**Kick-off memo: robot arm for milling tube joints**

Steel fabricators who build trusses from round tube still bevel the joints with hand grinders. They want a six-axis industrial robot arm on a pedestal, with a milling head. They will run it themselves, two shifts a day, and their own fitters will repair it. We plan 200 a year, as a mid-priced machine.

What it must do:
- Bring its wrist to any height from 1.8 to 3.5 m above the floor, at 2.2 m from its vertical axis, and work round at least 280°.
- Carry 165 kg at the tool flange, milling head included.
- Hold a cutting force of 400 N at the cutter.
- Swing 90° to the next joint in under 2 s, fully loaded and stretched out.
- Return to a taught point within ±0.5 mm.

What it must fit:
- Tool flange to ISO 9409-1-160-6-M10, so that other tools can be hung on it.
- The customers' 20 mm cutters in HSK-F63 holders.
- A floor space of 1.8 x 1.8 m for the pedestal and its plugs.
- A hall crane: arm, head and pedestal together may weigh 4.5 t.
- A three-phase 400 V supply with 30 kW for arm and head. The control cabinet stands apart and is a separate job.

Surroundings: indoors, dry, with steel chips and grinding dust everywhere. Chips must not get into gears or wiring.

Repair: motors, belts and whatever a collision spoils must be changeable while the arm stands on its pedestal.

Safety: ISO 10218-1. The cell will be fenced.

We are a machine builder with a jobbing foundry nearby. Our largest machining table is 1,250 mm square, and we have no gear grinder.

---

Masses of the arm's links below are estimates until the first one is weighed.

**1. Shoulder height comes from the upper joints**

The far corner of the work is 2.2 m out and 3.5 m up. With the shoulder 920 mm above the robot's foot and 410 mm ahead of axis 1, an arm on the floor would need √(1,790² + 2,580²) = 3,140 mm from shoulder to wrist. On a pedestal of 1,460 mm it needs √(1,790² + 1,120²) = 2,110 mm. I take the pedestal, a lower arm of 1,250 mm and a forearm of 1,150 mm: 2,400 mm in line.

A concrete block of the pedestal's size, 1.38 x 1.56 x 1.46 m, would weigh about 7.5 t. The pedestal is therefore a hollow weldment of S235 plate: walls of 10 and 15 mm, a top of 40 mm and a deck of 20 mm, held by eight M24 anchors. Four pads are faced in one plane after welding, since the welded top will not be flat.

**2. The shoulder needs help against weight**

With the arm stretched out at its forward limit, 5° short of level, axis 2 carries about (165 × 2.64 + 135 × 2.40 + 270 × 1.40 + 255 × 0.65) × 9.81 = 12,800 N m from payload, wrist, forearm and lower arm. A motor alone, through 200 to 1 at 85%, would need 75 N m continuously. A gas-charged pulling cylinder of 30 kN acts 0.251 m from the axis there and takes off 7,500 N m. The remaining 5,300 N m suits a 36 N m motor, the same one as on axes 1 and 3. The cylinder's lever lines up with it when the arm is upright, so its help fades as the load does and changes sides when the arm leans back.

**3. Wrist motors stay behind the elbow**

Three 17 kg motors in the wrist would add about 51 × 9.81 × 1.55 = 780 N m to axis 2 and use up its margin. They sit behind the elbow and drive through three concentric shafts, belts and mitre gears. The price is more gears and some coupling between the wrist axes, which the controller must correct.

**4. Torque at each axis**

| Axis | Needed, N m | Rated / peak, N m | Total ratio |
|---|---|---|---|
| 1 | acceleration and cut, no weight | 4,900 / 12,000 | 180 |
| 2 | 5,300 | 6,100 / 17,000 | 200 |
| 3 | 4,200 | 4,900 / 12,000 | 163 |
| 4, 5 | 760 while milling | 900 / 2,200 | 120 |
| 6 | 150 while milling | 490 / 1,200 | 85 |

Axis 5 holds the head, 76 × 9.81 × 0.5 = 370 N m, its own tilting body and flange, about 50 N m, and the cut, 400 × 0.84 = 340 N m. Axis 6 holds 400 × 0.26 = 100 N m from the cut and about 50 N m from the head's overhang. The reducers are cycloidal units with their own main bearings. Reducer 1 sees about 16,000 N m of tilting from the stretched arm and bears 34,300.

**5. Cables go up the middle of axis 1**

A motor on the axis would push the harness outside, where it would have to wrap round the base. Reducer 1 is hollow instead. Its motor stands beside it and drives a centre gear, 30 to 100 teeth. Without a gear grinder we cannot correct teeth after hardening, so both gears are tempered 42CrMo4 and are hobbed last. Their flank pressure is estimated at 660 MPa at peak, of 750 allowed; this needs an endurance test.

Seventeen leads rise through a 90 mm bore. Those that go on to the forearm enter and leave the lower arm on axes 2 and 3, so there they only twist. The tool hose draws its slack from a box on the forearm, where it rolls in a loop of 135 mm radius.

**6. Castings that fit our table**

Base, turntable, column, lower arm, wrist fork and tilting body are ductile iron. The forearm is A356-T6, because iron with the same 12 mm walls would weigh 2.6 times as much far from the shoulder. At 200 a year sand casting pays for patterns and cores, but dies of this size would not pay. It asks for draft, stock on machined faces, and feeding of thick places.

The lower arm only fits across the table's diagonal: 1,250 + 1.414 × (190 + 168) = 1,756 mm of 1,768. The balancer's lever is therefore a separate S355 plate, doweled to it. The carousel is split into turntable and column so that a cutter reaches the seat of motor 1.

**7. What a runaway arm hits**

Stretched, loaded and at 100°/s, the arm carries an estimated 7.9 kJ about axis 1. A steel tube that folds at about 200 kN takes that in 40 mm, or in 47 mm if the drive still pushes at its peak. A tube of 70 mm folds by only 48 mm, which leaves next to nothing. Ours is therefore 90 mm long, for a stroke of some 60 mm; that costs 3° of swing each way. The turntable's lug first meets it about 7° out of square, so the folding force must be tested. There is one for each direction, reached through a hatch. Axes 2, 3 and 5 have polyurethane buffers. They hold the drives' peak torque but not a hit at full speed, after which the posts and sleeves of axes 2 and 3 are renewed. These stops too must catch the loaded arm from full speed; folding parts have to be worked out for them and may cost some travel. Every joint motor has a brake.

**8. A stiff, light head**

Adapter, two side plates and spindle mount are 6061-T6, screwed and pinned into a box round a bought 12 kW spindle at 45°. The head is taken as 76 kg, which leaves 89 kg of payload in hand.

**Making**
- Sand cast, then milled and drilled: the large housings, the motor plate and the wrist covers.
- Laser or plasma cut: pedestal plates, lever, covers, brackets and cable box. The box is also bent and welded.
- Turned: input, pulley and cross shafts, cartridges, pins, stop posts and tool flange.
- Sawn from bought shafting, hardened and ground: the three concentric shafts.
- Moulded: the cable hood only. Its tool is spread over few pieces.
- Bought: motors, reducers, mitre gears, belts, bearings, seals, balancer, spindle and hose fittings.

**Assembly**
1. Weld the pedestal; face and drill it with portable machines, as it is larger than our table.
2. Build turntable, drive 1, column and base; set them on the pedestal.
3. Add reducer and motor 2, lever, lower arm and balancer. Charge the balancer last.
4. Build the wrist on the bench and set its mitre gears with shims.
5. Slide the wrist into the forearm; fit belts, motor plate, reducer 3 and motors.
6. Hang the forearm, lay the harness, close the covers, grease, and zero the axes with a gauge pin.
7. Fit the head and its hose.

For service, motor 1 lifts out upward through a well in the column. Motors 2 and 3 draw out with their input shafts. The wrist motors pull off jaw couplings. The two belts behind the elbow need the motor plate off; those in the wrist lie under covers. With its motor or belt out, a joint has no brake: axes 2 and 3 need bolted locks, worked out for load and balancer, and the head needs a stand to rest on.

**Check against the brief**
The model below still lacks the new stops of axes 2, 3 and 5, the joint locks and the head stand; all three must be in it before release.
- Working heights: met with the present stops, to be checked with the new ones. At 2.2 m the wrist reaches from about 1.5 m to above 3.5 m. At 1.8 m it is √(1,790² + 580²) = 1,880 mm from the shoulder and the lower arm leans forward 71° of its 85°, so the new stop of axis 2 may take 13° there at most.
- Swing: met, 324° against the 280° asked.
- 165 kg: not shown yet, as axes 2, 3 and 5 have only 6 to 7% in hand on estimated masses. Leaning back, balancer and load together ask up to about 5,100 N m of axis 2, also under the rating. The load's centre may lie up to 250 mm ahead of the flange: 165 × 9.81 × 0.49 = 790 N m, and about 50 N m for the tilting body and flange, of 900 N m. Axes 2 and 3 then hold about 5,700 of 6,100 and 4,600 of 4,900 N m. The links must be weighed and these sums redone, also for cold gas in the balancer, which pulls less; if they fail, forearm and wrist must lose weight.
- 400 N cut: met on the estimated head mass, 760 of 900 N m on axes 4 and 5. The spindle's full 19 N m on a 20 mm cutter makes 1,900 N, which the wrist cannot hold continuously, so feeds must be limited.
- 90° in 2 s: about 1.65 s from 12,000 N m on 5,200 kg m²; to be tested.
- ±0.5 mm: to be tested. There are no encoders on the joint side, so play in gears and belts goes unseen; it must first be added up at the cutter, with that of the reducers.
- Flange and holder: met, six M10 on a 160 mm circle round a 100 mm pilot, and HSK-F63 with a 20 mm cutter.
- Floor space: met, 1,480 x 1,560 mm with the plugs, of 1,800 x 1,800.
- Mass: 3.9 t estimated of 4.5 t, met if weighing confirms it.
- 30 kW at 400 V: to be tested. Over a cycle the arm draws up to 13 kVA and the spindle 18 kVA, so there is little to spare. A swing at peak torque takes 12,000 × 1.75 / 0.85 = 25 kW for a moment, so the controller must keep the spindle from cutting or speeding up meanwhile.
- Chips and two-shift life: to be tested, the seals and covers in grinding dust and the leads by twisting. The lives of reducers, bearings and belts must be worked out from a milling cycle.
- ISO 10218-1: missed until the new stops and locks are in, then to be tested.
- Repair on the pedestal: missed until the locks and the stand are in, then to be tested. Motors, belts and stops each have a planned way out, but the crush tubes are bonded in and must be changed through a 100 mm hatch.
- Price: not costed; castings and bought parts need quotes for 200 a year before release.

Weak spots still open: with the head and hose on, axis 5 is held between −105° and +90°, and axes 4 and 6 within ±90°. Whether that is enough for the customers' joints must be worked out on their tubes. The first column and lower arm must be checked for small voids, beside the seat of motor 2 and in the arm's outer corner at mid-length; if there are any, the foundry must add feeders or chills there.

design.py (build123d, millimetres) builds the pieces and their assembly, and ends with product, the parts list, where each made piece names the folder of its shop programs. Its other words: bodies: what moves as one, the first standing still; joins: how the copies of a body hold; joints: a tree, each at 0 in the pose drawn; loops: pins that close a linkage; couples: gears, screws, belts and cables; cables: drawn only; order: each copy with the way it comes from, and how far; show: about six seconds of the product at work; stands: false if it is held, hung or bolted down; mounted: what a wall, door or bench holds; in_place: wound, tied or threaded where it sits; yearly: how many are made in a year; spec: the ratings, loads, sizes and flows of such a product; drives: what moves each axis; tools: tool points with their payload; unit: two parts of one bought reducer or screw; tolerances: datums, sizes and fits that matter, by piece. Part 1 of 6:

FILE: design.py
"""Six-axis industrial robot, 165 kg, on a welded pedestal, with a milling head for tube joints."""

import math
from functools import cache
from typing import NamedTuple

from build123d import *


# ---------------------------------------------------------------- axes
# Each link has x forward, y to the robot's left and z up.
PEDESTAL_H = 1460
SHOULDER_X, SHOULDER_Z = 410, 920
LOWER_ARM = 1250
FOREARM, FOREARM_Z = 1150, -55
FLANGE_X = 240
SWING, LEAN, DROOP, ROLL, TILT, TWIST = 27, 43.5, 42, 20, 45, -10
ELBOW_BEND = DROOP - LEAN

BASE = Pos(0, 0, PEDESTAL_H) * Rot(0, 0, 180)
CAROUSEL = BASE * Rot(0, 0, SWING)
ARM = CAROUSEL * Pos(SHOULDER_X, 0, SHOULDER_Z) * Rot(0, LEAN - 90, 0)
ELBOW = ARM * Pos(LOWER_ARM, 0, 0) * Rot(0, 90 + ELBOW_BEND, 0)
WRIST = ELBOW * Pos(FOREARM, 0, FOREARM_Z) * Rot(ROLL, 0, 0)
HAND = WRIST * Rot(0, TILT, 0)
HEAD = HAND * Pos(FLANGE_X, 0, 0) * Rot(TWIST, 0, 0) * Rot(0, -90, 0)

# ---------------------------------------------------------------- shop standards
STOCK, RIDGE = 4, 5.5  # on machined faces of castings; on the parting line of those that need draft
DRAFT = 2
LEAD_IN, RIM_TIP = 1, 0.5
EDGE_BREAK = 0.4  # on the open cut edges of pieces that aren't tumbled
SLIP, SNUG, PRESS = 0.04, 0.02, 0.04  # on the diameter: play of a spigot, play of a ground or bonded seat, interference of a shrunk hub
PITCH = {3: 0.5, 4: 0.7, 5: 0.8, 6: 1, 8: 1.25, 10: 1.5, 12: 1.75, 16: 2, 20: 2.5, 24: 3}
CLEAR = {3: 3.4, 4: 4.5, 5: 5.5, 6: 6.6, 8: 9, 10: 11, 12: 13.5, 16: 17.5, 20: 22, 24: 25}
SCREW_HEAD = {3: (5.5, 2.5), 4: (7, 3), 5: (8.5, 4), 6: (10, 5), 8: (13, 6), 10: (16, 8), 12: (18, 10), 16: (24, 14), 20: (30, 17), 24: (36, 19)}  # ISO 4762: across, key
KEYS = {20: (6, 6, 3.5), 24: (8, 7, 4), 25: (8, 7, 4), 38: (10, 8, 5), 40: (8, 7, 4), 60: (8, 7, 4)}  # DIN 6885 by shaft: width, height, depth; small keys on the two tubes
KEY_ROOF = 0.3
POINT = 0.3  # length of a drill's point, in diameters
CLIP_HOLE = 6.8  # for the screws that hold a piece down while it is routed
FOOT = (Align.CENTER, Align.CENTER, Align.MIN)
FLIP = Rot(180, 0, 0)
SIDES = {"+y": 1, "-y": -1}


# ---------------------------------------------------------------- sketching helpers
def facing(way, x=0, y=0, z=0):
    """The plane at a point that looks along a named axis."""
    normal = [(way[1] == axis) * (1 if way[0] == "+" else -1) for axis in "xyz"]
    return Plane(origin=(x, y, z), x_dir=(0, 1, 0) if way[1] == "x" else (1, 0, 0), z_dir=normal)


def polar(radius, angle):
    return radius * math.cos(math.radians(angle)), radius * math.sin(math.radians(angle))


def circle_of(count, diameter, first=0):
    return [polar(diameter / 2, first + 360 * k / count) for k in range(count)]


def corners_of(x, y):
    return [(x, y), (-x, y), (-x, -y), (x, -y)]


def wrap(circles, inset=0):
    """Arcs (start, middle, end, radius) of the outline that wraps circles (x, y, r) anticlockwise. A negative radius is a hollow."""
    rounds = [(x, y, r - inset) for x, y, r in circles]
    normals = [math.atan2(b[1] - a[1], b[0] - a[0]) - math.acos((a[2] - b[2]) / math.dist(a[:2], b[:2])) for a, b in zip(rounds, rounds[1:] + rounds[:1])]
    arcs = []
    for (x, y, r), come, go in zip(rounds, normals[-1:] + normals, normals):
        sweep = (go - come) % math.tau if r > 0 else -((come - go) % math.tau)
        arcs.append((*[(x + r * math.cos(come + sweep * f), y + r * math.sin(come + sweep * f)) for f in (0, 0.5, 1)], r))
    return arcs


def rounded(points):
    """The same arcs for a polygon of corners (x, y) or (x, y, radius); a sharp corner has radius 0."""
    arcs = []
    for before, corner, after in zip(points[-1:] + points, points, points[1:] + points[:1]):
        at, r = Vector(corner[:2]), corner[2] if len(corner) > 2 else 0
        back, on = (Vector(before[:2]) - at).normalized(), (Vector(after[:2]) - at).normalized()
        half = math.radians(back.get_angle(on)) / 2
        spots = [at + back * r / math.tan(half), at + (back + on).normalized() * (r / math.sin(half) - r), at + on * r / math.tan(half)] if r else [at] * 3
        arcs.append((*[(p.X, p.Y) for p in spots], r if on.cross(back).Z > 0 else -r))
    return arcs


def edges_of(arcs):
    """Such arcs and the straights between them, in their order."""
    edges = []
    for (start, middle, end, r), following in zip(arcs, arcs[1:] + arcs[:1]):
        if r:
            edges.append(Edge.make_three_point_arc(start, middle, end))
        if math.dist(end, following[0]) > 1e-4:
            edges.append(Edge.make_line(end, following[0]))
    return edges


def sketch(arcs, plane=Plane.XY):
    return plane.location * Face(Wire(edges_of(arcs)))


def oblong(length, width, radius=0, x=0, y=0):
    return [(x + u, y + v, radius) for u, v in corners_of(length / 2, width / 2)]


def broken(outline, size=0.5):
    """A half-section (r, z), anticlockwise, with its outer corners chamfered."""
    points = []
    for before, corner, after in zip(outline[-1:] + outline, outline, outline[1:] + outline[:1]):
        back, on = (Vector(before) - Vector(corner)).normalized(), (Vector(after) - Vector(corner)).normalized()
        outer = corner[0] > 0 and on.cross(back).Z > 0.99
        points += [(corner[0] + way.X * size, corner[1] + way.Y * size) for way in (back, on)] if outer else [corner]
    return points


def tube(bore, outside, start, end):
    return [(bore / 2, start), (outside / 2, start), (outside / 2, end), (bore / 2, end)]


def turned(outline, plane=Plane.XY):
    """A half-section (r, z) revolved about the plane's normal."""
    with BuildPart() as piece:
        revolve(sketch(rounded(outline), Plane.XZ), Axis.Z)
    return plane.location * piece.part


def slab(arcs, plane, height, taper=0):
    """An outline pulled along the plane's normal."""
    with BuildPart() as piece:
        extrude(sketch(arcs, plane), height, dir=plane.z_dir, taper=taper)
    return piece.part


def deburred(shape, *planes, blend=chamfer):
    """A piece with the outlines of its faces on those planes broken."""
    with BuildPart() as piece:
        add(shape)
        faces = [face for plane in planes for face in piece.faces().filter_by(plane) if plane.contains(face.center(), 0.01)]
        blend([edge for face in faces for edge in face.outer_wire().edges()], EDGE_BREAK)
    return piece.part


def boss(plane, radius, height, edge=0):
    """A round cast pad with draft, hanging under the plane."""
    return turned([(0, -height), (radius + height * math.tan(math.radians(DRAFT)), -height), (radius, 0, edge), (0, 0)], plane)


def ridge(plane):
    """The two drafted planes of the stock on a face across a parting y = 0."""
    return [Plane(plane.offset(RIDGE).origin, z_dir=plane.z_dir + Vector(0, side * math.tan(math.radians(1.2)), 0)) for side in (-1, 1)]


def pillow(full, face, y0, y1, wall=0):
    """A cast flank: the side outline full at y0 rolls over into the outline face at y1. With a wall, the room inside it."""
    y1 -= math.copysign(wall, y1 - y0)
    sections = []
    for rise, roll in ((0, 0), (0.3, 0.06), (0.57, 0.19), (0.79, 0.41), (0.93, 0.68), (1, 1)):
        circles = [[a + (b - a) * roll for a, b in zip(outer, inner)] for outer, inner in zip(full, face)]
        sections.append(sketch(wrap(circles, wall), facing("-y", y=y0 + (y1 - y0) * rise)))
    with BuildPart() as flank:
        loft(sections)
    return flank.part


# ---------------------------------------------------------------- holes, seats and keyways
class Holes(NamedTuple):
    """Like holes that start on a plane and run against its normal."""
    plane: Plane
    spots: list
    d: float
    depth: float  # of the full diameter, or of the thread
    pitch: float = 0
    sink: tuple = ()  # counterbore or spot face: diameter, depth
    reamed: bool = False

    @property
    def core(self):
        return round(self.d - self.pitch + 0.01, 1) if self.pitch else self.d - self.reamed * (0.2 if self.d < 12 else 0.5)

    @property
    def drilled(self):
        return self.depth + 3 * self.pitch

    def places(self, lift=0):
        return [self.plane.location * Pos(u, v, lift) for u, v in self.spots]

    def cutters(self):
        outline = [(0, 1), (0, -self.drilled - POINT * self.core), (self.core / 2, -self.drilled)]
        outline += [(self.core / 2, -self.depth), (self.d / 2, -self.depth)] if self.pitch else [(self.d / 2, -self.depth)] if self.reamed else []
        outline += [(self.d / 2, -self.sink[1]), (self.sink[0] / 2, -self.sink[1]), (self.sink[0] / 2, 1)] if self.sink else [(self.d / 2, 1)]
        cutter = turned(outline)
        return [place * cutter for place in self.places()]

    def threads(self):
        top = -self.sink[1] if self.sink else 0
        return [{"male": False, "d": self.d, "pitch": self.pitch, "from": list(a.position), "to": list(b.position)} for a, b in zip(self.places(top), self.places(-self.depth))]


def tapped(plane, spots, size, depth, sink=(), pitch=0):
    return Holes(plane, spots, size, depth, pitch or PITCH[size], sink)


def cleared(plane, spots, size, depth, sink=0):
    """Clearance holes through a wall, counterbored if sink is given."""
    return Holes(plane, spots, CLEAR[size], depth + 1, sink=(SCREW_HEAD[size][0] + (2 if size < 16 else 4), sink) if sink else ())


def reamed(plane, spots, d, depth):
    return Holes(plane, spots, d, depth, reamed=True)


def radial(radius, angle, z, frame=Location()):
    """The plane that touches a cylinder about the frame's z."""
    return Plane(frame * Rot(0, 0, angle) * facing("+x", radius, 0, z).location)


GAUGE_D, GAUGE_DEPTH = 8, 10


def zero_hole(plane, at=(0, 0), depth=GAUGE_DEPTH):
    """At its zero, each axis brings two of these in line or side by side, for the mastering gauge"""
    return reamed(plane, [at], GAUGE_D, depth)


def drilling(*groups):
    return [cutter for holes in groups for cutter in holes.cutters()]


def mouths_broken(shape, *groups):
    """A piece with the edges broken where those holes, or their spot faces, come out of its skin."""
    with BuildPart() as piece:
        add(shape)
        for holes in groups:
            across, depth = holes.sink or (holes.d, holes.depth)
            for floor in map(Plane, holes.places(-depth)):
                def on_mouth(edge):
                    return all(p.Z > EDGE_BREAK and abs(2 * math.hypot(p.X, p.Y) - across) < 0.01 for p in (floor.to_local_coords(edge @ t) for t in (0, 0.5, 1)))
                fillet(piece.edges().filter_by(GeomType.LINE, reverse=True).filter_by(on_mouth), EDGE_BREAK)
    return piece.part


class Seat(NamedTuple):
    """A milled round face (depth 0) or bore, under a plane. Inside hole there is nothing to cut."""
    plane: Plane
    d: float
    depth: float = 0
    hole: float = 0
    fit: bool = False
    ring: bool = False  # the piece goes on inside hole

    def cutter(self):
        r = self.d / 2
        if not self.depth:
            return turned(tube(self.hole if self.ring else 0, self.d, 0, RIDGE + 0.5), self.plane)
        return turned([(0, -self.depth), (r, -self.depth), (r, -LEAD_IN), (r + LEAD_IN, 0), (0, 0)], self.plane)


class Rim(NamedTuple):
    """The chamfer round a faced pad. The cutter's tip runs RIM_TIP outside it."""
    plane: Plane
    d: float
    size: float = LEAD_IN

    def cutter(self):
        tip, depth = self.d / 2 + RIM_TIP, self.size + RIM_TIP
        return turned([(tip - depth, 0), (tip, -depth), (tip + depth, 0)], self.plane)


class Flat(NamedTuple):
    """A milled face, length by width, centred on a plane."""
    plane: Plane
    length: float
    width: float

    def cutter(self):
        return slab(rounded(oblong(self.length, self.width)), self.plane, RIDGE + 0.5)


class Slot(NamedTuple):
    """A milled slot with round ends under a plane, from its origin along its x."""
    plane: Plane
    length: float  # between the centres of its ends
    width: float
    depth: float

    def cutter(self):
        return slab(wrap([(0, 0, self.width / 2), (self.length, 0, self.width / 2)]), self.plane, -self.depth)


def milling(seats):
    return [seat.cutter() for seat in seats]


def key_bar(shaft, middle, length, extra=0):
    """A round-ended key on the +x side of a shaft along z; with extra, the cutter of its keyway."""
    width, height, depth = KEYS[shaft]
    return slab(wrap([(0, -(length - width) / 2, width / 2), (0, (length - width) / 2, width / 2)]), facing("+x", shaft / 2 - depth, 0, middle), height + extra)


def key_top(shaft):
    width, height, depth = KEYS[shaft]
    return shaft / 2 - depth + height + KEY_ROOF


def hub_slot(shaft, start, end, play=0):
    """The broached keyway of a hub."""
    return slab(rounded(oblong(key_top(shaft), KEYS[shaft][0] + play, x=key_top(shaft) / 2)), Plane.XY.offset(start), end - start)


def meshed(gear, teeth, other, other_teeth):
    """The place of a gear, turned about its axis until its teeth enter those of the other."""
    def bearing(own, mate):
        seen = own.inverse() * mate
        toward = seen.position if math.hypot(seen.position.X, seen.position.Y) > 1 else (seen * Pos(0, 0, 1)).position
        return math.degrees(math.atan2(toward.Y, toward.X))
    hand = -1 if Plane(gear).z_dir.dot(Plane(other).z_dir) < -0.5 else 1
    return gear * Rot(0, 0, (bearing(gear, other) * teeth + hand * bearing(other, gear) * other_teeth - 180) % 360 / teeth)


# ================================================================ bought units
class Servo(NamedTuple):
    """An AC servo with brake and encoder. Its flange face is z = 0 and its shaft points to -z."""
    side: float
    length: float
    flange: float
    pilot: float
    circle: float
    bolt: int
    shaft: int
    reach: float
    rotor: float
    end_screw: int
    key: int


MAIN_SERVO = Servo(side=240, length=380, flange=22, pilot=230, circle=265, bolt=12, shaft=38, reach=80, rotor=136, end_screw=12, key=70)  # IEC flange FF265
WRIST_SERVO = Servo(side=165, length=320, flange=16, pilot=130, circle=190, bolt=10, shaft=24, reach=50, rotor=84, end_screw=8, key=32)
SERVO_SHOULDER = 5
SERVO_CAP, SERVO_BRAKE, SERVO_ENCODER = 110, 42, 36  # lengths
SOCKET_OUT, SOCKET_BACK, SOCKETS = 12, 95, ((-16, 28), (16, 22))  # angled power and feedback sockets: place across, diameter


def motor_spots(servo):
    return circle_of(4, servo.circle, 45)


def motor_end(servo):
    return tapped(facing("-z", z=-servo.reach), [(0, 0)], servo.end_screw, 2.5 * servo.end_screw)


def octagon(side):
    return rounded([(*p, 0.04 * side) for p in circle_of(8, side / math.cos(math.pi / 8), 22.5)])


def make_motor_stator(servo):
    back, journal = servo.length - SERVO_CAP, servo.shaft / 2 + 3.6
    with BuildPart() as stator:
        with BuildSketch() as flange:
            Rectangle(servo.side, servo.side)
            chamfer(flange.vertices(), 0.07 * servo.side)
        extrude(amount=servo.flange)
        add(slab(octagon(servo.side - 2), Plane.XY.offset(servo.flange), back - servo.flange))
        add(turned(broken(tube(0, servo.pilot - SLIP, -4, 1))))
        add(turned([(0, -4), (journal, -4), (journal, 36), (servo.rotor / 2 + 1, 36), (servo.rotor / 2 + 1, back - 26), (journal, back - 26), (journal, back), (0, back)]), mode=Mode.SUBTRACT)
        add(drilling(cleared(Plane.XY.offset(servo.flange), motor_spots(servo), servo.bolt, servo.flange)), mode=Mode.SUBTRACT)
    return stator.part


def make_motor_rotor(servo):
    back, r, journal = servo.length - SERVO_CAP, servo.shaft / 2, servo.shaft / 2 + 3.5
    tail = back + SERVO_BRAKE + SERVO_ENCODER - 6
    with BuildPart() as rotor:
        add(turned(broken([(0, -servo.reach), (r, -servo.reach), (r, -SERVO_SHOULDER), (journal, -SERVO_SHOULDER), (journal, 36.2), (servo.rotor / 2, 36.2), (servo.rotor / 2, back - 26.2),
                           (journal, back - 26.2), (journal, back + SERVO_BRAKE - 2), (6, back + SERVO_BRAKE - 2), (6, tail), (0, tail)])))
        add(key_bar(servo.shaft, servo.key / 2 + 2 - servo.reach, servo.key))
        add(drilling(motor_end(servo)), mode=Mode.SUBTRACT)
    return rotor.part


def make_motor_brake(servo):
    back = servo.length - SERVO_CAP
    return turned(broken(tube(servo.shaft + 7.2, 0.7 * servo.side, back, back + SERVO_BRAKE), 1))


def make_motor_encoder(servo):
    start = servo.length - SERVO_CAP + SERVO_BRAKE
    return turned([(6.1, start), (35, start), (35, start + SERVO_ENCODER, 2), (0, start + SERVO_ENCODER), (0, start + SERVO_ENCODER - 4), (6.1, start + SERVO_ENCODER - 4)])


def make_motor_cap(servo):
    start = Plane.XY.offset(servo.length - SERVO_CAP)
    with BuildPart() as cap:
        add(slab(octagon(servo.side - 10), start, SERVO_CAP))
        fillet(cap.faces().sort_by(Axis.Z)[-1].edges(), 8)
        for across, d in SOCKETS:
            add(turned([(0, 8), (d / 2 - 3, 8), (d / 2 - 3, 0), (d / 2, 0), (d / 2, 60, 6), (0, 60)], facing("+z", servo.side / 2 + SOCKET_OUT, across, servo.length - SOCKET_BACK)))
            add(turned(tube(0, d - 4, -SOCKET_OUT - 8, 0), facing("+x", servo.side / 2 + SOCKET_OUT, across, servo.length - SOCKET_BACK + 42)))
        add(slab(octagon(servo.side - 22), start, SERVO_CAP - 8), mode=Mode.SUBTRACT)
    return cap.part


SERVO_PARTS = (make_motor_stator, make_motor_rotor, make_motor_brake, make_motor_encoder, make_motor_cap)


class Reducer(NamedTuple):
    """A sealed cycloidal unit with its own main bearings; its case seats on z = 0. Half-sections and holes."""
    name: str
    case: list
    carrier: list
    input: list
    case_holes: Holes
    carrier_holes: Holes
    ring: float  # mean diameter of the O-ring in its seat face
    grams: tuple
    input_holes: tuple = ()
    input_key: tuple = ()  # a key on the stub: shaft, middle, length
    input_keyway: tuple = ()  # the same, for a key that is laid in later
    input_slot: tuple = ()  # a keyway in the hub: shaft, start, end
    splined: bool = False
    ports: tuple = ()  # grease in and grease out, each under a taper plug
    case_ways: tuple = ()  # for grease that it shares with a gear room
    carrier_ways: tuple = ()


RING_CORD, RING_GROOVE = 3, (4, 2.4)
INPUT_BACK, SPLINE_L, SPLINE_MODULE, SPLINE_TEETH = 70, 40, 1.5, 22
SPLINE_BORE, PILOT_1 = SPLINE_MODULE * (SPLINE_TEETH - 1.2), 140
PORT_D, PORT_PITCH, PORT_L = 10, 1, 8  # DIN 906
PLUG_D, PLUG_PITCH, PLUG_L, PLUG_RING_T = 16, 1.5, 12, 1.5  # DIN 908, on a ring to DIN 7603
DRAIN_R, DRAIN_ANGLE, DRAIN_BORE = 136, -67.5, 10  # old grease leaves reducer 1 at its lowest face
STUB_D, STUB_KEY = 20, 25
REDUCER_1_H, REDUCER_2_H, REDUCER_3_H, REDUCER_4_H, REDUCER_5_H, REDUCER_6_H = 160, 140, 110, 60, 48, 30  # seat to output face
MAIN_INPUT = [(SPLINE_BORE / 2, -INPUT_BACK), (28, -INPUT_BACK), (30, 6 - INPUT_BACK), (30, 10), (34, 10), (34, 50), (0, 50), (0, SPLINE_L - INPUT_BACK), (SPLINE_BORE / 2, SPLINE_L - INPUT_BACK)]
GEAR_1_SPOTS = circle_of(6, 124)
CARRIER_DRAIN = tapped(Plane.XY.offset(REDUCER_1_H), [polar(DRAIN_R, -DRAIN_ANGLE)], PLUG_D, 15, pitch=PLUG_PITCH)


def rim_ports(radius, z, first):
    return tuple(tapped(radial(radius, angle, z), [(0, 0)], PORT_D, 14, pitch=PORT_PITCH) for angle in (first, first + 180))


REDUCER_1 = Reducer("hollow cycloidal reducer 500C, 54 to 1, 4900 N m, peak 12250 N m, tilting moment 34300 N m",
                    [(70.3, 2), (228, 2), (228, -10), (245, -10), (245, 0), (285, 0), (285, 40), (245, 40), (245, 150), (200.3, 150), (200.3, 4.7), (70.3, 4.7)],
                    [(80.3, 5), (200, 5), (200, REDUCER_1_H), (110, REDUCER_1_H), (110, 170), (50, 170), (50, 88.3), (80.3, 88.3)],
                    [(54, -17), ((PILOT_1 - SNUG) / 2, -17), ((PILOT_1 - SNUG) / 2, 5), (80, 5), (80, 88), (54, 88)], cleared(Plane.XY.offset(40), circle_of(16, 532, 11.25), 16, 40), tapped(Plane.XY.offset(REDUCER_1_H), circle_of(16, 340, 11.25), 16, 34),
                    502, (68000, 86000, 5000), (tapped(facing("-z", z=-17), GEAR_1_SPOTS, 8, 18),), case_ways=(Holes(facing("-z", z=2), circle_of(6, 2 * DRAIN_R), 40, 4),),
                    carrier_ways=(CARRIER_DRAIN, Holes(CARRIER_DRAIN.plane, CARRIER_DRAIN.spots, DRAIN_BORE, REDUCER_1_H)))
REDUCER_2 = Reducer("cycloidal reducer 700N, 200 to 1, 7000 N m, peak 17500 N m, tilting moment 15000 N m",
                    [(30.3, -10), (160, -10), (160, 0), (197.5, 0), (197.5, 32), (165, 32), (165, 134), (145.3, 134), (145.3, 9.7), (30.3, 9.7)],
                    [(34.3, 10), (145, 10), (145, REDUCER_2_H), (60, REDUCER_2_H), (60, 190), (0, 190), (0, 50.3), (34.3, 50.3)],
                    MAIN_INPUT, cleared(Plane.XY.offset(32), circle_of(16, 362, 11.25), 16, 32), tapped(Plane.XY.offset(REDUCER_2_H), circle_of(16, 250), 16, 34),
                    332, (38000, 62000, 2200), splined=True, ports=rim_ports(165, 85, 90))
REDUCER_3 = Reducer("cycloidal reducer 500N, 163 to 1, 4900 N m, peak 12250 N m, tilting moment 11000 N m",
                    [(30.3, -10), (130, -10), (130, 0), (162.5, 0), (162.5, 28), (136, 28), (136, 104), (120.3, 104), (120.3, 9.7), (30.3, 9.7)],
                    [(34.3, 10), (120, 10), (120, REDUCER_3_H), (60, REDUCER_3_H), (60, 120), (0, 120), (0, 50.3), (34.3, 50.3)],
                    MAIN_INPUT, cleared(Plane.XY.offset(28), circle_of(16, 298, 11.25), 12, 28), tapped(Plane.XY.offset(REDUCER_3_H), circle_of(12, 200), 16, 34),
                    271, (21000, 34000, 2200), splined=True, ports=rim_ports(136, 70, 90))
REDUCER_4 = Reducer("hollow cycloidal reducer 100C, 80 to 1, 980 N m, peak 2450 N m, tilting moment 3200 N m",
                    [(96.3, -10), (108, -10), (108, 0), (132, 0), (132, 57), (96.3, 57)],
                    [(38.3, -8), (96, -8), (96, REDUCER_4_H), (62, REDUCER_4_H), (62, 66), (34, 66), (34, 57), (25, 57), (25, 50.3), (42.3, 50.3), (42.3, -0.3), (38.3, -0.3)],
                    [(30, -8), (38, -8), (38, 0), (42, 0), (42, 50), (25, 50), (25, 42), (30, 42)], tapped(facing("-z"), circle_of(12, 240, 15), 10, 24), cleared(facing("-z", z=-8), circle_of(8, 156, 22.5), 12, 68, 13),
                    223, (10000, 11000, 900), input_slot=(60, -8, 42), ports=rim_ports(132, 42, 60))
REDUCER_5 = Reducer("cycloidal reducer 200, 120 to 1, 900 N m, peak 2250 N m, tilting moment 3300 N m",
                    [(72.3, -12), (100, -12), (100, 0), (84, 0), (84, 42), (72.3, 42)],
                    [(14.3, -6), (72, -6), (72, REDUCER_5_H), (30, REDUCER_5_H), (30, 54), (0, 54), (0, 40.3), (14.3, 40.3)],
                    [(0, -44.5), (STUB_D / 2, -44.5), (STUB_D / 2, -8), (14, -8), (14, 40), (0, 40)], cleared(facing("-z", z=-12), circle_of(12, 184, 15), 8, 12), cleared(facing("-z", z=-6), circle_of(8, 116, 22.5), 10, 54, 11),
                    0, (4000, 6500, 300), (tapped(facing("-z", z=-44.5), [(0, 0)], 8, 18),), (STUB_D, -26, STUB_KEY),
                    ports=(tapped(facing("-z", z=-12), circle_of(2, 158, 90), PORT_D, 10, pitch=PORT_PITCH),))
PORTS_6 = rim_ports(97, 8, 90)  # grease that is pressed into the tilting body leaves through reducer 6
REDUCER_6 = Reducer("cycloidal reducer 170 with input shaft, 85 to 1, 495 N m, peak 1250 N m, tilting moment 2000 N m",
                    [(14.3, -103), (30, -103), (30, -40), (70, -40), (70, 0), (97, 0), (97, 16), (60.3, 16), (60.3, -30.3), (14.3, -30.3)],
                    [(14.3, -30), (60, -30), (60, 16.3), (74, 16.3), (74, REDUCER_6_H), (25, REDUCER_6_H), (25, 36), (0, 36), (0, 10.3), (14.3, 10.3)],
                    [(0, -137.5), (STUB_D / 2, -137.5), (STUB_D / 2, -105), (14, -105), (14, 10), (0, 10)], cleared(Plane.XY.offset(16), circle_of(12, 172, 15), 8, 16), tapped(Plane.XY.offset(REDUCER_6_H), circle_of(12, 126, 15), 10, 13.7),
                    151, (5000, 5200, 600), (tapped(facing("-z", z=-137.5), [(0, 0)], 8, 18),), input_keyway=(STUB_D, -122, STUB_KEY), ports=PORTS_6,
                    case_ways=(Holes(facing("-z", z=-40), circle_of(4, 90), 14, 11), *[Holes(port.plane, port.spots, 6, 38) for port in PORTS_6]))


def make_reducer_case(unit):
    with BuildPart() as case:
        add(turned(broken(unit.case, LEAD_IN)))
        if unit.ring:
            add(turned(tube(unit.ring - RING_GROOVE[0], unit.ring + RING_GROOVE[0], 0, RING_GROOVE[1])), mode=Mode.SUBTRACT)
        add(drilling(unit.case_holes, *unit.ports, *unit.case_ways), mode=Mode.SUBTRACT)
    return case.part


def make_reducer_carrier(unit):
    with BuildPart() as carrier:
        add(turned(broken(unit.carrier, LEAD_IN)))
        add(drilling(unit.carrier_holes, *unit.carrier_ways), mode=Mode.SUBTRACT)
    return carrier.part


def make_reducer_input(unit):
    with BuildPart() as shaft:
        add(turned(broken(unit.input)))
        if unit.input_key:
            add(key_bar(*unit.input_key))
        if unit.input_keyway:
            add(key_bar(*unit.input_keyway, 1), mode=Mode.SUBTRACT)
        if unit.input_slot:
            add(hub_slot(*unit.input_slot), mode=Mode.SUBTRACT)
        if unit.splined:
            add(slab(teeth_outline(SPLINE_TEETH, SPLINE_MODULE, -SLIP, 1.25, 0.7), Plane.XY.offset(-INPUT_BACK), SPLINE_L), mode=Mode.SUBTRACT)
        if unit.input_holes:
            add(drilling(*unit.input_holes), mode=Mode.SUBTRACT)
    return shaft.part


def make_o_ring(mean):
    with BuildPart() as ring:
        with Locations((0, 0, RING_GROOVE[1] / 2)):
            Torus(mean / 2, RING_CORD / 2)
    return ring.part


BEARING_6204, BEARING_6008, BEARING_6012, BEARING_10020 = (20, 47, 14), (40, 68, 15), (60, 95, 18), (100, 150, 20)  # bore, outside, width
BEARING_6305, BEARING_6804, BEARING_5010 = (25, 62, 17), (20, 32, 7), (50, 80, 40)
NEEDLES_20, NEEDLES_40, THRUST_20 = (20, 26, 16), (40, 47, 20), (20, 35, 4)
CUP_PRESS = 0.02  # a drawn cup's bore is N6, so much under its size
SEAL_20, SEAL_28, SEAL_40, SEAL_60, SEAL_100 = (20, 26, 4), (28, 40, 7), (40, 55, 7), (60, 80, 8), (100, 120, 12)


def raceway(size, gap, margin):
    """The inner ring's outside, with its ball groove."""
    bore, outside, width = size
    r = (bore + 0.32 * (outside - bore)) / 2 + gap
    return [(r, margin), (r, 0.3 * width), (r - 0.05 * (outside - bore), width / 2, 0.15 * width), (r, 0.7 * width), (r, width - margin)]


def make_inner_ring(size, play=0):
    bore, outside, width = size
    return turned(broken([((bore + play) / 2, 0), *raceway(size, 0, 0), ((bore + play) / 2, width)], 0.3))


def make_outer_ring(size):
    """With the balls or rollers and their seals."""
    bore, outside, width = size
    land = (outside - 0.3 * (outside - bore)) / 2
    return turned(broken([(land, 0), (outside / 2, 0), (outside / 2, width), (land, width), (land, width - 1), *raceway(size, 0.05, 1)[::-1], (land, 1)], 0.3))


def make_needle_bearing(size):
    bore, outside, width = size
    lip, needles, cup = bore / 2 + 0.4, (bore + SLIP) / 2, outside / 2
    return turned([(lip, 0), (cup, 0, 0.8), (cup, width, 0.8), (lip, width), (lip, width - 1), (needles, width - 1), (needles, 1), (lip, 1)])


def make_thrust_bearing(size):
    """A needle cage between its two washers."""
    bore, outside, width = size
    return turned(broken(tube(bore + 0.1, outside, 0, width), 0.3))


class Circlip(NamedTuple):
    """DIN 471"""
    thickness: float
    slot: float
    groove: float
    back: float
    lug: float
    gap: float


CIRCLIP_40, CIRCLIP_60 = Circlip(1.75, 1.85, 37.5, 4.4, 6, 5.6), Circlip(2, 2.15, 57, 5.8, 7.4, 8)


def make_circlip(size):
    inner, eyes = size.groove / 2, (size.gap + 5) / 2
    with BuildPart() as ring:
        with BuildSketch():
            with Locations((0, 0.2 * size.back)):
                Circle(inner + 0.8 * size.back)
            Rectangle(size.gap + 10, inner + size.lug, align=(Align.CENTER, Align.MAX))
            Circle(inner + size.lug, mode=Mode.INTERSECT)
            Circle(inner, mode=Mode.SUBTRACT)
            Rectangle(size.gap, 2 * inner, align=(Align.CENTER, Align.MAX), mode=Mode.SUBTRACT)
            with Locations((-eyes, -inner - size.lug / 2), (eyes, -inner - size.lug / 2)):
                Circle(1.25, mode=Mode.SUBTRACT)
        extrude(amount=size.thickness)
    return ring.part


def make_lip_seal(size):
    """Its back is z = 0, and its open side faces the grease."""
    bore, outside, width = size
    r, room = bore / 2, (outside - bore) / 2
    case = [(r + a * room, b * width) for a, b in ((0.93, 0), (1, 0.1), (1, 0.9), (0.93, 1), (0.76, 1), (0.72, 0.28))]
    return turned(case + [(r + a * width, b * width) for a, b in ((0.3, 0.28), (0.36, 0.88), (0.23, 0.95), (-0.02, 0.72), (0.205, 0.28), (0.22, 0))])


def make_key(shaft, length):
    with BuildPart() as key:
        add(key_bar(shaft, 0, length))
    return key.part


def make_washer(bore, outside, thickness):
    return turned(tube(bore, outside, 0, thickness))


def make_dowel(d, length):
    return turned([(0, 0), (0.4 * d, 0), (d / 2, 0.1 * d), (d / 2, length - 0.1 * d), (0.4 * d, length), (0, length)])


def socket_screw(size, length, head, key):
    """head is the half-section from the shank up."""
    top = head[-1][1]
    with BuildPart() as screw:
        add(turned([(0, -length), (size / 2 - 0.6, -length), (size / 2, 0.6 - length), *head, (0, top)]))
        with BuildSketch(Plane.XY.offset(top)):
            RegularPolygon(key / 2, 6, major_radius=False)
        extrude(amount=-0.55 * (top - head[0][1]), mode=Mode.SUBTRACT)
    return screw.part


@cache
def make_screw(size, length):
    across, key = SCREW_HEAD[size]
    return socket_screw(size, length, [(size / 2, 0), (across / 2, 0), (across / 2, 0.9 * size), (across / 2 - 0.09 * size, size)], key)


def make_button_screw(size, length):
    """ISO 7380"""
    return socket_screw(size, length, [(size / 2, 0), (0.875 * size, 0), (0.875 * size, 0.085 * size), (0.79 * size, 0.22 * size), (0.4 * size, 0.55 * size)], SCREW_HEAD[size][1] - 1)


SET_D, SET_L = 6, 8  # ISO 4026


def headless_screw(d, length, key):
    with BuildPart() as screw:
        add(turned([(0, -length), (d / 2 - 0.6, -length), (d / 2, 0.6 - length), (d / 2, 0), (0, 0)]))
        with BuildSketch():
            RegularPolygon(key / 2, 6, major_radius=False)
        extrude(amount=-0.4 * length, mode=Mode.SUBTRACT)
    return screw.part


def make_set_screw():
    return headless_screw(SET_D, SET_L, 3)


def make_reducer_plug():
    return headless_screw(PORT_D, PORT_L, 5)


def set_hole(shaft, outside, z):
    """Through a hub, onto its key."""
    return tapped(facing("+x", outside / 2, 0, z), [(0, 0)], SET_D, math.ceil((outside - shaft) / 2))


JAW_D, JAW_ROOT, JAW_HUB_L, SPIDER_L, JAW_L, JAW_SET, SPIDER_PRESS = 55, 34, 30, 18, 16, 15, 0.1  # jaw coupling, size 24


def jaw(angle, ease=0):
    """One of the eight jaws of two hubs; the spider's teeth lie between them."""
    outer, inner = JAW_D / 2 + 10 * ease, JAW_ROOT / 2 + ease
    return [(*[polar(r, angle + way * side * (11.25 - math.degrees(ease / r))) for side in (-1, 0, 1)], way * r) for r, way in ((outer, 1), (inner, -1))]


def make_jaw_hub(shaft):
    with BuildPart() as hub:
        add(turned(broken(tube(shaft + SNUG, JAW_D, 0, JAW_HUB_L))))
        add([slab(jaw(22.5 + 90 * k), Plane.XY.offset(JAW_HUB_L - 1), JAW_L + 1) for k in range(4)])
        add([hub_slot(shaft, 0, JAW_HUB_L, SNUG), *drilling(set_hole(shaft, JAW_D, JAW_SET))], mode=Mode.SUBTRACT)
    return hub.part


def make_coupling_spider():
    nub, ring = SPIDER_L - JAW_L, JAW_ROOT / 2 - 0.5
    with BuildPart() as spider:
        add(turned([(13, 0), (ring, 0), (ring, nub), (JAW_D / 2, nub), (JAW_D / 2, JAW_L), (ring, JAW_L), (ring, SPIDER_L), (13, SPIDER_L)]))
        add([slab(jaw(22.5 + 45 * k, SPIDER_PRESS), Plane.XY, SPIDER_L) for k in range(8)], mode=Mode.SUBTRACT)
    return spider.part


CLINCH = {4: (5.4, 7.9, 2), 6: (8.7, 11, 4)}  # shank, body, height


def make_clinch_nut(size):
    shank, body, height = CLINCH[size]
    return turned([(size / 2, -0.9), (shank / 2, -0.9), (shank / 2, 0), (body / 2, 0), (body / 2, height), (size / 2, height)])


LUG_T, LUG_BARREL, LUG_END = 1, 5.6, 18.4  # ring terminal for M6 and 6 mm2


def make_earth_lug():
    with BuildPart() as lug:
        with BuildSketch():
            Circle(6)
            Rectangle(13, 4.8, align=(Align.MIN, Align.CENTER))
            Circle(3.2, mode=Mode.SUBTRACT)
        extrude(amount=LUG_T)
        add(turned(tube(LUG_BARREL - 2 * LUG_T, LUG_BARREL, -6.2, 0), facing("+x", LUG_END, 0, LUG_BARREL / 2)))
    return lug.part


EARTH_WASHER_T = 0.7  # DIN 6797 for M6


def make_toothed_washer():
    with BuildPart() as washer:
        with BuildSketch():
            Circle(5.5)
            Circle(3.2, mode=Mode.SUBTRACT)
            with PolarLocations(5.5, 8):
                Rectangle(2.2, 1.6, mode=Mode.SUBTRACT)
        extrude(amount=EARTH_WASHER_T)
    return washer.part


CONDUIT_D, TRUNK_D = 67, 80  # the harness in its corrugated conduit, size 56; in the base, with the leads of motors 1 and 2
CLAMP_WALL, CLAMP_W, CLAMP_FOOT = 4, 25, 3
# The leads in the bundle: x, y, diameter
MOTOR_LEADS = [(*at, d) for at, d in zip(circle_of(4, 64, 22.5) + circle_of(8, 34), (14, 8) * 3 + (11, 8) * 3)]  # power and feedback of motors 1 to 6 in turn
SPINDLE_LEAD, EARTH_LEAD = (0, 0, 16), (*polar(25, 330), 5)
HEAD_LEADS = [(*polar(24, angle), d) for angle, d in ((155, 8), (65, 8), (245, 6))]  # seal air, release air, drawbar sensors


def clamp_reach(d):
    """From the middle of a harness clamp to its screw."""
    return d / 2 + 16


def make_harness_clamp(d, screw=8):
    """A rubber-lined P-clip that stands on z = 0; the harness runs along x."""
    middle = facing("+x", 0, 0, d / 2 + CLAMP_WALL)
    with BuildPart() as clamp:
        add(slab(rounded([(-CLAMP_W / 2, 0), (CLAMP_W / 2, 0), (CLAMP_W / 2, clamp_reach(d) + 11, 8), (-CLAMP_W / 2, clamp_reach(d) + 11, 8)]), Plane.XY, CLAMP_FOOT))
        add(turned(tube(d, d + 2 * CLAMP_WALL - 1, -CLAMP_W / 2, CLAMP_W / 2), middle))
        add(drilling(cleared(Plane.XY.offset(CLAMP_FOOT), [(0, clamp_reach(d))], screw, CLAMP_FOOT)), mode=Mode.SUBTRACT)
    return clamp.part


SUNK_HEAD = 2.24 * 12  # ISO 10642 M12


def make_pinion_screw():
    return socket_screw(12, 35, [(6, 6 - SUNK_HEAD / 2), (SUNK_HEAD / 2, 0)], 8)


def make_grease_plug():
    with BuildPart() as plug:
        add(turned(broken([(0, -PLUG_L), (PLUG_D / 2, -PLUG_L), (PLUG_D / 2, 0), (10.5, 0), (10.5, 3), (0, 3)])))
        with BuildSketch(Plane.XY.offset(3)):
            RegularPolygon(4, 6, major_radius=False)
        extrude(amount=-7.5, mode=Mode.SUBTRACT)
    return plug.part


def make_vent_plug():
    """It lets off what a gear room gains in pressure as it warms. The ball and spring of its valve are left out"""
    with BuildPart() as vent:
        add([make_grease_plug(), turned(broken(tube(0, 11, -PLUG_L - 8, 0)))])
        Hole(1.5)
    return vent.part


def make_drain_plug():
    return headless_screw(PLUG_D, 10, 8)


NIPPLE_KEY, NIPPLE_HEX, NIPPLE_L, DRAIN_HOSE_D = 19, 12, 36, 19


def make_hose_nipple():
    barbs = [corner for z in (NIPPLE_L - 18, NIPPLE_L - 12, NIPPLE_L - 6) for corner in ((6.3, z), (7.3, z))]
    with BuildPart() as nipple:
        add(turned([(0, -PLUG_L), (PLUG_D / 2 - 0.6, -PLUG_L), (PLUG_D / 2, 0.6 - PLUG_L), (PLUG_D / 2, NIPPLE_HEX), (6.3, NIPPLE_HEX), *barbs, (6, NIPPLE_L), (0, NIPPLE_L)]))
        with BuildSketch(Plane.XY.offset(NIPPLE_HEX)):
            RegularPolygon(NIPPLE_KEY / 2, 6, major_radius=False)
        extrude(amount=-8)
        Hole(DRAIN_BORE / 2)
    return nipple.part


class Mitre(NamedTuple):
    """A mitre gear with its apex at the origin and its hub along +z. Its ground Zerol teeth, which are curved, are drawn straight"""
    module: float
    teeth: int
    face: float
    bore: int
    front: float
    back: float
    hub: float
    recess: float = 0  # where the end washer lies, if it is sunk
    tight: float = 0


# Behind each gear lies a pack of shim rings, DIN 988, 0.5 to 1.5 thick. It is picked to set the gear's mounting distance within 0.05
SHIM_T = 1
SMALL_SHIM, LARGE_SHIM = (20.1, 28, SHIM_T), (40.1, 50, SHIM_T)
MITRE_BACK, MITRE_FRONT = 69, 36
LARGE_DRIVER = Mitre(3, 30, 16, 40, MITRE_FRONT, 70, 58, tight=PRESS)
LARGE_DRIVEN = Mitre(3, 30, 16, STUB_D, MITRE_FRONT, MITRE_BACK, 44)
SMALL_DRIVER = Mitre(2.5, 20, 10, STUB_D, 20, 45, 32)
SMALL_DRIVEN = Mitre(2.5, 20, 10, STUB_D, 20, MITRE_BACK, 34, MITRE_FRONT)
PRESSURE_ANGLE, BACKLASH = 20, 0.08  # each gear of a pair is thinned by so much


def involute(base, radius):
    angle = math.acos(min(base / radius, 1))
    return math.tan(angle) - angle


def make_mitre_gear(gear):
    m, cone = gear.module, gear.module * gear.teeth / math.sqrt(2)
    toe, base = 1 - gear.face / cone, cone * math.cos(math.radians(PRESSURE_ANGLE))

    def on_cone(share, height):
        return share * (cone + height) / math.sqrt(2), share * (cone - height) / math.sqrt(2)

    def gap(share):
        flank = [((cone + h) * (math.pi * m / 4 / cone + involute(base, cone + h) - involute(base, cone)) + BACKLASH / 2, h) for h in (-1.25 * m, -0.5 * m, 0.3 * m, 1.1 * m)]
        return Face(Wire.make_polygon([(on_cone(share, h)[0], share * t, on_cone(share, h)[1]) for t, h in flank + [(-t, h) for t, h in flank[::-1]]]))

    web, bore, nose = on_cone(1, -2.2 * m), (gear.bore - gear.tight) / 2, gear.bore / 2 + 4
    with BuildPart(mode=Mode.PRIVATE) as cutter:
        loft([gap(toe - 0.04), gap(1.04)], ruled=True)
    with BuildPart() as mitre:
        add(turned([(bore, gear.front), (toe * cone * math.sqrt(2) - gear.front, gear.front), on_cone(toe, m), on_cone(1, m), web, (gear.hub / 2, web[1]),
                    (gear.hub / 2, gear.back - 1), (nose, gear.back - 1), (nose, gear.back), (bore, gear.back)]))
        with PolarLocations(0, gear.teeth, 180 / gear.teeth):
            add(cutter.part, mode=Mode.SUBTRACT)
        add(hub_slot(gear.bore, 0, gear.back), mode=Mode.SUBTRACT)
        if gear.recess:
            Cylinder(13.5, gear.recess, align=FOOT, mode=Mode.SUBTRACT)
    return mitre.part


BELT_PITCH, BELT_W, BELT_BACK, BELT_LAND = 8, 20, 1.55, 0.69  # HTD 8M
BELT_TOOTH = ((1, 3.1), (2.1, 1.8), (2.5, 0))  # half a tooth: along the belt, under the land
GROOVE_R, GROOVE_DEPTH = 2.6, 3.5
PULLEY_TEETH, PULLEY_W, PULLEY_START, PULLEY_END, BELT_Y = 32, BELT_W + 2, 134, 171, 158.5
CROSS_X = -29 * BELT_PITCH


def pitch_radius(teeth):
    return teeth * BELT_PITCH / math.tau


PULLEY_R = pitch_radius(PULLEY_TEETH)
PULLEY_TIP, PULLEY_HALF = PULLEY_R - BELT_LAND, PULLEY_W / 2 + 1.5  # half the width over the flanges


def pulley_grooves(middle, teeth=PULLEY_TEETH):
    """The cutters of a pulley's grooves, with a tooth on +x."""
    tip = pitch_radius(teeth) - BELT_LAND
    groove = slab(wrap([(tip - GROOVE_DEPTH + GROOVE_R, 0, GROOVE_R), (tip + 2, 0, GROOVE_R)]), Plane.XY.offset(middle - PULLEY_W / 2), PULLEY_W)
    return [Rot(0, 0, 360 * (k + 0.5) / teeth) * groove for k in range(teeth)]


def make_pulley(shaft, nose, hub, start, middle=0, teeth=PULLEY_TEETH, holes=()):
    """Flanged, on a hub whose nose lies at start."""
    tip, low, high = pitch_radius(teeth) - BELT_LAND, middle - PULLEY_W / 2, middle + PULLEY_W / 2
    with BuildPart() as pulley:
        add(turned([(shaft / 2, start), (nose / 2, start), (nose / 2, start + 1), (hub / 2, start + 1), (hub / 2, middle - PULLEY_HALF), (tip + 5, middle - PULLEY_HALF), (tip + 5, low), (tip, low), (tip, high),
                    (tip + 5, high), (tip + 5, middle + PULLEY_HALF), (shaft / 2, middle + PULLEY_HALF)]))
        add([*pulley_grooves(middle, teeth), hub_slot(shaft, start, middle + PULLEY_HALF), *drilling(*holes)], mode=Mode.SUBTRACT)
    return pulley.part


IDLER_D, IDLER_L, IDLER_THROW, IDLER_GRIP = 72, 30, 6, 23
IDLER_DROP = IDLER_L - PULLEY_W / 2  # from its seat to the middle of the belt


def make_idler():
    """A sealed tension roller, with the eccentric hub that sets it as one body"""
    with BuildPart() as idler:
        add(turned(broken(tube(0, IDLER_D, IDLER_L - PULLEY_W, IDLER_L)), facing("+z", IDLER_THROW)))
        Cylinder(13, IDLER_L - PULLEY_W, align=FOOT)
        add(drilling(cleared(Plane.XY.offset(IDLER_L), [(0, 0)], 8, IDLER_L, IDLER_L - IDLER_GRIP)), mode=Mode.SUBTRACT)
    return idler.part


class Drive(NamedTuple):
    """A belt round a pulley of so many teeth at the origin and the usual one at -span. An idler on its back takes up the slack with which it goes on."""
    span: float
    teeth: int
    length: int
    idler_x: float

    def circles(self, idler_y):
        return [(0, 0, pitch_radius(self.teeth)), (self.idler_x, idler_y, -IDLER_D / 2 - BELT_BACK), (-self.span, 0, PULLEY_R)]

    @property
    def idler_y(self):
        """Where the idler draws the belt taut."""
        tight, slack = IDLER_D / 3, IDLER_D
        while slack - tight > 1e-4:
            middle = (tight + slack) / 2
            tight, slack = (middle, slack) if sum(edge.length for edge in edges_of(wrap(self.circles(middle)))) > self.length else (tight, middle)
        return slack

    @property
    def idler_screw(self):
        return self.idler_x - IDLER_THROW, self.idler_y

    @property
    def leave(self):
        """The angle at which the straight run meets both pulleys."""
        return -math.acos((PULLEY_R - pitch_radius(self.teeth)) / self.span)


def make_belt(drive, phase=0):
    """The pulley at the origin is turned by phase."""
    circles = drive.circles(drive.idler_y)
    legs = edges_of(wrap(circles))

    def along(s, out):
        s %= drive.length
        for leg in legs:
            if s <= leg.length or leg is legs[-1]:
                at = leg.position_at(s / leg.length) + leg.tangent_at(s / leg.length).cross(Vector(0, 0, out))
                return at.X, at.Y
            s -= leg.length

    first = (math.radians(phase) - drive.leave) * pitch_radius(drive.teeth)
    tooth = [(-u, depth) for u, depth in BELT_TOOTH[::-1]] + list(BELT_TOOTH)
    inside = [along(first + (k + 0.5) * BELT_PITCH + u, -BELT_LAND - depth) for k in range(drive.length // BELT_PITCH) for u, depth in tooth]
    with BuildPart() as belt:
        add(slab(wrap(circles, -BELT_BACK), Plane.XY.offset(-BELT_W / 2), BELT_W))
        add(slab(rounded(inside), Plane.XY.offset(-BELT_W / 2), BELT_W), mode=Mode.SUBTRACT)
    return belt.part


# ================================================================ spur gears
MODULE = 3


def teeth_outline(teeth, module=MODULE, thinned=BACKLASH, addendum=1, dedendum=1.25):
    """Arcs of an involute spur gear with one tooth on +x."""
    pitch = module * teeth / 2
    base, tip, root = pitch * math.cos(math.radians(PRESSURE_ANGLE)), pitch + addendum * module, pitch - dedendum * module
    low = max(base, root + 0.3 * module)

    def half(r):
        return math.degrees((math.pi * module - thinned * 2) / 4 / pitch + involute(base, pitch) - involute(base, r))

    flank = [(r, half(r)) for r in (low, (low + tip) / 2, tip)]
    foot = (root, half(low) + math.degrees(0.2 * module / root))
    arcs = []
    for k in range(teeth):
        rise, fall = ([polar(r, 360 * k / teeth + side * a) for r, a in [foot] + flank] for side in (-1, 1))
        arcs += [(*[rise[0]] * 3, 0), (*rise[1:], 1), (*fall[:0:-1], 1), (*[fall[0]] * 3, 0)]
    return arcs

class Spur(NamedTuple):
    teeth: int
    blank: list
    start: float
    end: float
    bore: float
    slot: tuple = ()  # start and end of the keyway
    module: float = MODULE
    thinned: float = BACKLASH


def spur_blank(teeth, start, end, bore, hub, hub_start):
    """A keyed gear from start to end on a hub that begins at hub_start."""
    tip = MODULE * (teeth / 2 + 1)
    return Spur(teeth, broken([(bore / 2, hub_start), (hub / 2, hub_start), (hub / 2, start), (tip, start), (tip, end), (bore / 2, end)]), start, end, bore, (hub_start, end))


def make_spur(gear, *holes):
    with BuildPart() as wheel:
        add(turned(gear.blank))
        with BuildSketch(Plane.XY.offset(gear.start)):
            Circle(gear.module * (gear.teeth / 2 + 2))
            add(sketch(teeth_outline(gear.teeth, gear.module, gear.thinned)), mode=Mode.SUBTRACT)
        extrude(amount=gear.end - gear.start, mode=Mode.SUBTRACT)
        if gear.slot:
            add(hub_slot(gear.bore, *gear.slot), mode=Mode.SUBTRACT)
        if holes:
            add(drilling(*holes), mode=Mode.SUBTRACT)
    return wheel.part


# ================================================================ pedestal
PEDESTAL_X, PEDESTAL_Y, CORNER = 690, 780, 175  # half length, half width, cut of the front corners
TOE, TOE_H = 60, 120
WALL_T, CORNER_T, TOP_T, DECK_T = 15, 10, 40, 20
FOOT_PAD_T, FOOT_PAD_STOCK = 6, 4
WALL_H = PEDESTAL_H - FOOT_PAD_T - TOP_T
INSIDE_Y = PEDESTAL_Y - WALL_T
HATCH_Y, HATCH_W, HATCH_H = 580, 290, 150
RIB_X, RIB_H = (-380, -130, 130, 380), 220
SLEEVE_D, SLEEVE_WALL = 60, 15
ANCHORS = [(x, side * y) for side in (-1, 1) for x, y in ((610, 680), (610, 490), (-702, 638), (-608, 732))]
FOOT_R, FOOT_ANGLES, FOOT_SPREAD = 545, (30, 150, 210, 330), 52
FOOT_SPOTS = [polar(math.hypot(FOOT_R, FOOT_SPREAD), a + side * math.degrees(math.atan2(FOOT_SPREAD, FOOT_R))) for a in FOOT_ANGLES for side in (-1, 1)]
FOOT_DOWELS = [polar(FOOT_R, a) for a in FOOT_ANGLES[::2]]

TOP_OUTLINE = [(PEDESTAL_X, -PEDESTAL_Y), (PEDESTAL_X, PEDESTAL_Y), (CORNER - PEDESTAL_X, PEDESTAL_Y), (-PEDESTAL_X, PEDESTAL_Y - CORNER), (-PEDESTAL_X, CORNER - PEDESTAL_Y), (CORNER - PEDESTAL_X, -PEDESTAL_Y)]
TOP_WINDOW = oblong(220, 600, 100)
TOP_HOLES = [tapped(Plane.XY.offset(TOP_T), FOOT_SPOTS, 24, TOP_T + 6), reamed(Plane.XY.offset(TOP_T), FOOT_DOWELS, 20, 27)]
FOOT_PAD_R, FOOT_PAD_L, FOOT_PAD_W = 533, 140, 220
FOOT_PAD_OUTLINE = oblong(FOOT_PAD_L, FOOT_PAD_W, 15, FOOT_PAD_R)
FOOT_PAD_ROUNDS = [(FOOT_R, y, CLEAR[24] + 3) for y in (-FOOT_SPREAD, 0, FOOT_SPREAD)]
SIDE_OUTLINE = [(-PEDESTAL_X - TOE, 0), (PEDESTAL_X, 0), (PEDESTAL_X, WALL_H), (CORNER - PEDESTAL_X, WALL_H), (CORNER - PEDESTAL_X, TOE_H), (-PEDESTAL_X - TOE, TOE_H)]
REAR_OUTLINE = oblong(2 * INSIDE_Y, WALL_H, y=WALL_H / 2)
HATCHES = [oblong(HATCH_W, HATCH_H, 12, side * HATCH_Y, TOE_H + HATCH_H / 2) for side in (-1, 1)]
FRONT_OUTLINE = oblong(2 * (PEDESTAL_Y - CORNER), WALL_H - TOE_H, y=(WALL_H + TOE_H) / 2)
CORNER_OUTLINE = oblong((CORNER - WALL_T) * math.sqrt(2), WALL_H - TOE_H, y=(WALL_H + TOE_H) / 2)
TOE_OUTLINE = oblong(2 * INSIDE_Y, TOE_H, y=TOE_H / 2)
DECK_OUTLINE = oblong(2 * PEDESTAL_X + TOE - 2 * WALL_T, 2 * INSIDE_Y, x=-TOE / 2)
DECK_WINDOW = oblong(1060, 1240, 120)
DECK_HOLES = [(x, y, CLEAR[24] + 3) for x, y in ANCHORS]
RIB_OUTLINE = [(-INSIDE_Y, -RIB_H), (100 - INSIDE_Y, -RIB_H), (300 - INSIDE_Y, -140, 200), (INSIDE_Y - 300, -140, 200), (INSIDE_Y - 100, -RIB_H), (INSIDE_Y, -RIB_H), (INSIDE_Y, 0), (-INSIDE_Y, 0)]


def plate(outline, thickness, windows=(), rounds=(), holes=(), edge=0):
    """A flat piece with windows, cut round holes (x, y, d) and drilled holes; edge breaks its cut edges on both faces."""
    with BuildPart() as piece:
        with BuildSketch():
            add(sketch(rounded(outline)))
            for window in windows:
                add(sketch(rounded(window)), mode=Mode.SUBTRACT)
            for x, y, d in rounds:
                with Locations((x, y)):
                    Circle(d / 2, mode=Mode.SUBTRACT)
        extrude(amount=thickness, dir=(0, 0, 1))
        if edge:
            chamfer(piece.faces().filter_by(Axis.Z).edges(), edge)
        if holes:
            add(drilling(*holes), mode=Mode.SUBTRACT)
    return piece.part


def make_top_plate():
    return plate(TOP_OUTLINE, TOP_T, [TOP_WINDOW], holes=TOP_HOLES, edge=EDGE_BREAK)


def make_foot_pad():
    """The robot stands on four of these, which are faced in one plane once the pedestal is welded."""
    return deburred(plate(FOOT_PAD_OUTLINE, FOOT_PAD_T, rounds=FOOT_PAD_ROUNDS), Plane.XY.offset(FOOT_PAD_T))


def make_side_wall():
    return plate(SIDE_OUTLINE, WALL_T, edge=EDGE_BREAK)


def make_rear_wall():
    return plate(REAR_OUTLINE, WALL_T, HATCHES, edge=EDGE_BREAK)


def make_front_wall():
    return plate(FRONT_OUTLINE, WALL_T, edge=EDGE_BREAK)


def make_corner_wall():
    return plate(CORNER_OUTLINE, CORNER_T, edge=EDGE_BREAK)


def make_toe_bar():
    return plate(TOE_OUTLINE, WALL_T, edge=EDGE_BREAK)


def make_deck_plate():
    return plate(DECK_OUTLINE, DECK_T, [DECK_WINDOW], DECK_HOLES, edge=EDGE_BREAK)


def make_pedestal_rib():
    return plate(RIB_OUTLINE, WALL_T)


def make_anchor_sleeve():
    with BuildPart() as sleeve:
        Cylinder(SLEEVE_D / 2, TOE_H - DECK_T, align=FOOT)
        Hole(SLEEVE_D / 2 - SLEEVE_WALL)
    return sleeve.part


# ================================================================ base
BASE_H, BASE_TOP_R, BASE_WAIST_R, RING_R, RING_H = 372, 471, 490, 540, 135
BASE_WALL = 15
REDUCER_1_Z = 415
CUP_Z, CUP_R, CUP_T = REDUCER_1_Z - REDUCER_1_H, 300, 34
LUG_ROOT, LUG_R, LUG_W, LUG_FLOOR = 476, 596, 210, 45
PORT_X, PORT_W, PORT_H = -640, 384, 240  # the connector housing
PORT_WINDOW = oblong(320, 150, 15, y=PORT_H / 2)
PORT_SPOTS = [(y, z) for y in (-176, -60, 60, 176) for z in (29, PORT_H - 29)]
PORT = facing("+x", PORT_X)  # looks into the base
POST_D, POST_L, POST_SHANK, POST_FOOT, POST_SPIGOT, BUFFER_D = 80, 90, 56, 12, (44, 8), 88  # stop posts; the fixed ones carry a buffer sleeve
STOP_1_R = 380  # one stop at the rear ends both ways of axis 1
BLOCK_D, BLOCK_H, BLOCK_SPIGOT, BLOCK_SPOTS, BRIDGE_T = 128, 84, (56, 12), circle_of(2, 98), 66
ZERO_1_R, ZERO_LUG_W = 492, 36
TRUNK_X, TRUNK_PAD_Z, EARTH_1_AT = -260, 144, (-260, 70)  # the harness clamp and the earth point hang under the cup
CANOPY_OUTLINE, CANOPY_T, CANOPY_SPOTS = oblong(210, PORT_W + 24, 12, PORT_X + 25), 5, [(PORT_X + 70 + x, y) for x, y in corners_of(35, 150)]
GUIDE_D, GUIDE_BORE, GUIDE_L = 100, 90, 285
FLOOR_D, FLOOR_T, FLOOR_Z, FLOOR_SPOTS = 988, 2, 6, circle_of(12, 970, 15)  # a cover in a rebate closes the base from below
FLOOR_TAPE, FLOOR_TAPE_GAP = (930, 948, 3), 2  # bore, outside, thickness
DRAIN, DRAIN_BOSS = radial(RING_R + 3, DRAIN_ANGLE, 70), 36  # a hose leads from reducer 1 to this port in the foot ring


def post_seats(plane, spots):
    """The face and the pilot bore under each stop post."""
    return [seat for at in spots for face in [Plane(plane.location * Pos(*at))] for seat in (Seat(face, POST_D + 12), Seat(face, POST_SPIGOT[0], POST_SPIGOT[1] + 0.5, 0, True))]


def post_holes(plane, spots, depth=53):
    return tapped(plane.offset(-POST_SPIGOT[1] - 0.5), spots, 24, depth)


STOP_1 = facing("+z", -STOP_1_R, 0, BASE_H - 2)
BASE_SEATS = {"-z": [Seat(facing("-z"), 1210, hole=FLOOR_D + 24), Flat(facing("-z", PORT_X + 40), 84, PORT_W + 20), Seat(facing("-z", z=FLOOR_Z), FLOOR_D + 4, hole=FLOOR_TAPE[1] + 6),
                     Seat(facing("-z", z=FLOOR_Z + FLOOR_TAPE_GAP), FLOOR_TAPE[1] + 2, hole=FLOOR_TAPE[1] - 6)],
              "+z": [Seat(facing("+z", z=CUP_Z), 440, hole=GUIDE_BORE), Seat(facing("+z", z=CUP_Z), 220, 11, GUIDE_BORE, True), Seat(STOP_1, BLOCK_D + 4), Seat(STOP_1, BLOCK_SPIGOT[0], BLOCK_SPIGOT[1] + 0.5, 0, True)]}
FLOOR_HOLES, DRAIN_HOLE = tapped(facing("-z", z=FLOOR_Z), FLOOR_SPOTS, 6, 19), tapped(DRAIN, [(0, 0)], PLUG_D, DRAIN_BOSS + 4, pitch=PLUG_PITCH)
FOOT_HOLES = Holes(facing("+z", z=LUG_FLOOR + 2), FOOT_SPOTS, CLEAR[24], LUG_FLOOR + 3, sink=(44, 2))
CUP_HOLES = cleared(facing("-z", z=CUP_Z - CUP_T - 2), REDUCER_1.carrier_holes.spots, 16, CUP_T + 2, 4)
TRUNK_CLAMP_HOLE = tapped(facing("-z", TRUNK_X, -clamp_reach(TRUNK_D), TRUNK_PAD_Z), [(0, 0)], 8, 18)
BASE_EARTH_HOLE = tapped(facing("-z", *EARTH_1_AT, TRUNK_PAD_Z), [(0, 0)], 6, 16, (44, 2))
PORT_HOLES = tapped(facing("-x", PORT_X), [(y, -z) for y, z in PORT_SPOTS], 6, 18)
CANOPY_HOLES = tapped(facing("+z", z=PORT_H), CANOPY_SPOTS, 6, BASE_WALL + 4)
FOOT_DOWEL_HOLES = reamed(FOOT_HOLES.plane, FOOT_DOWELS, 20, LUG_FLOOR + 3)
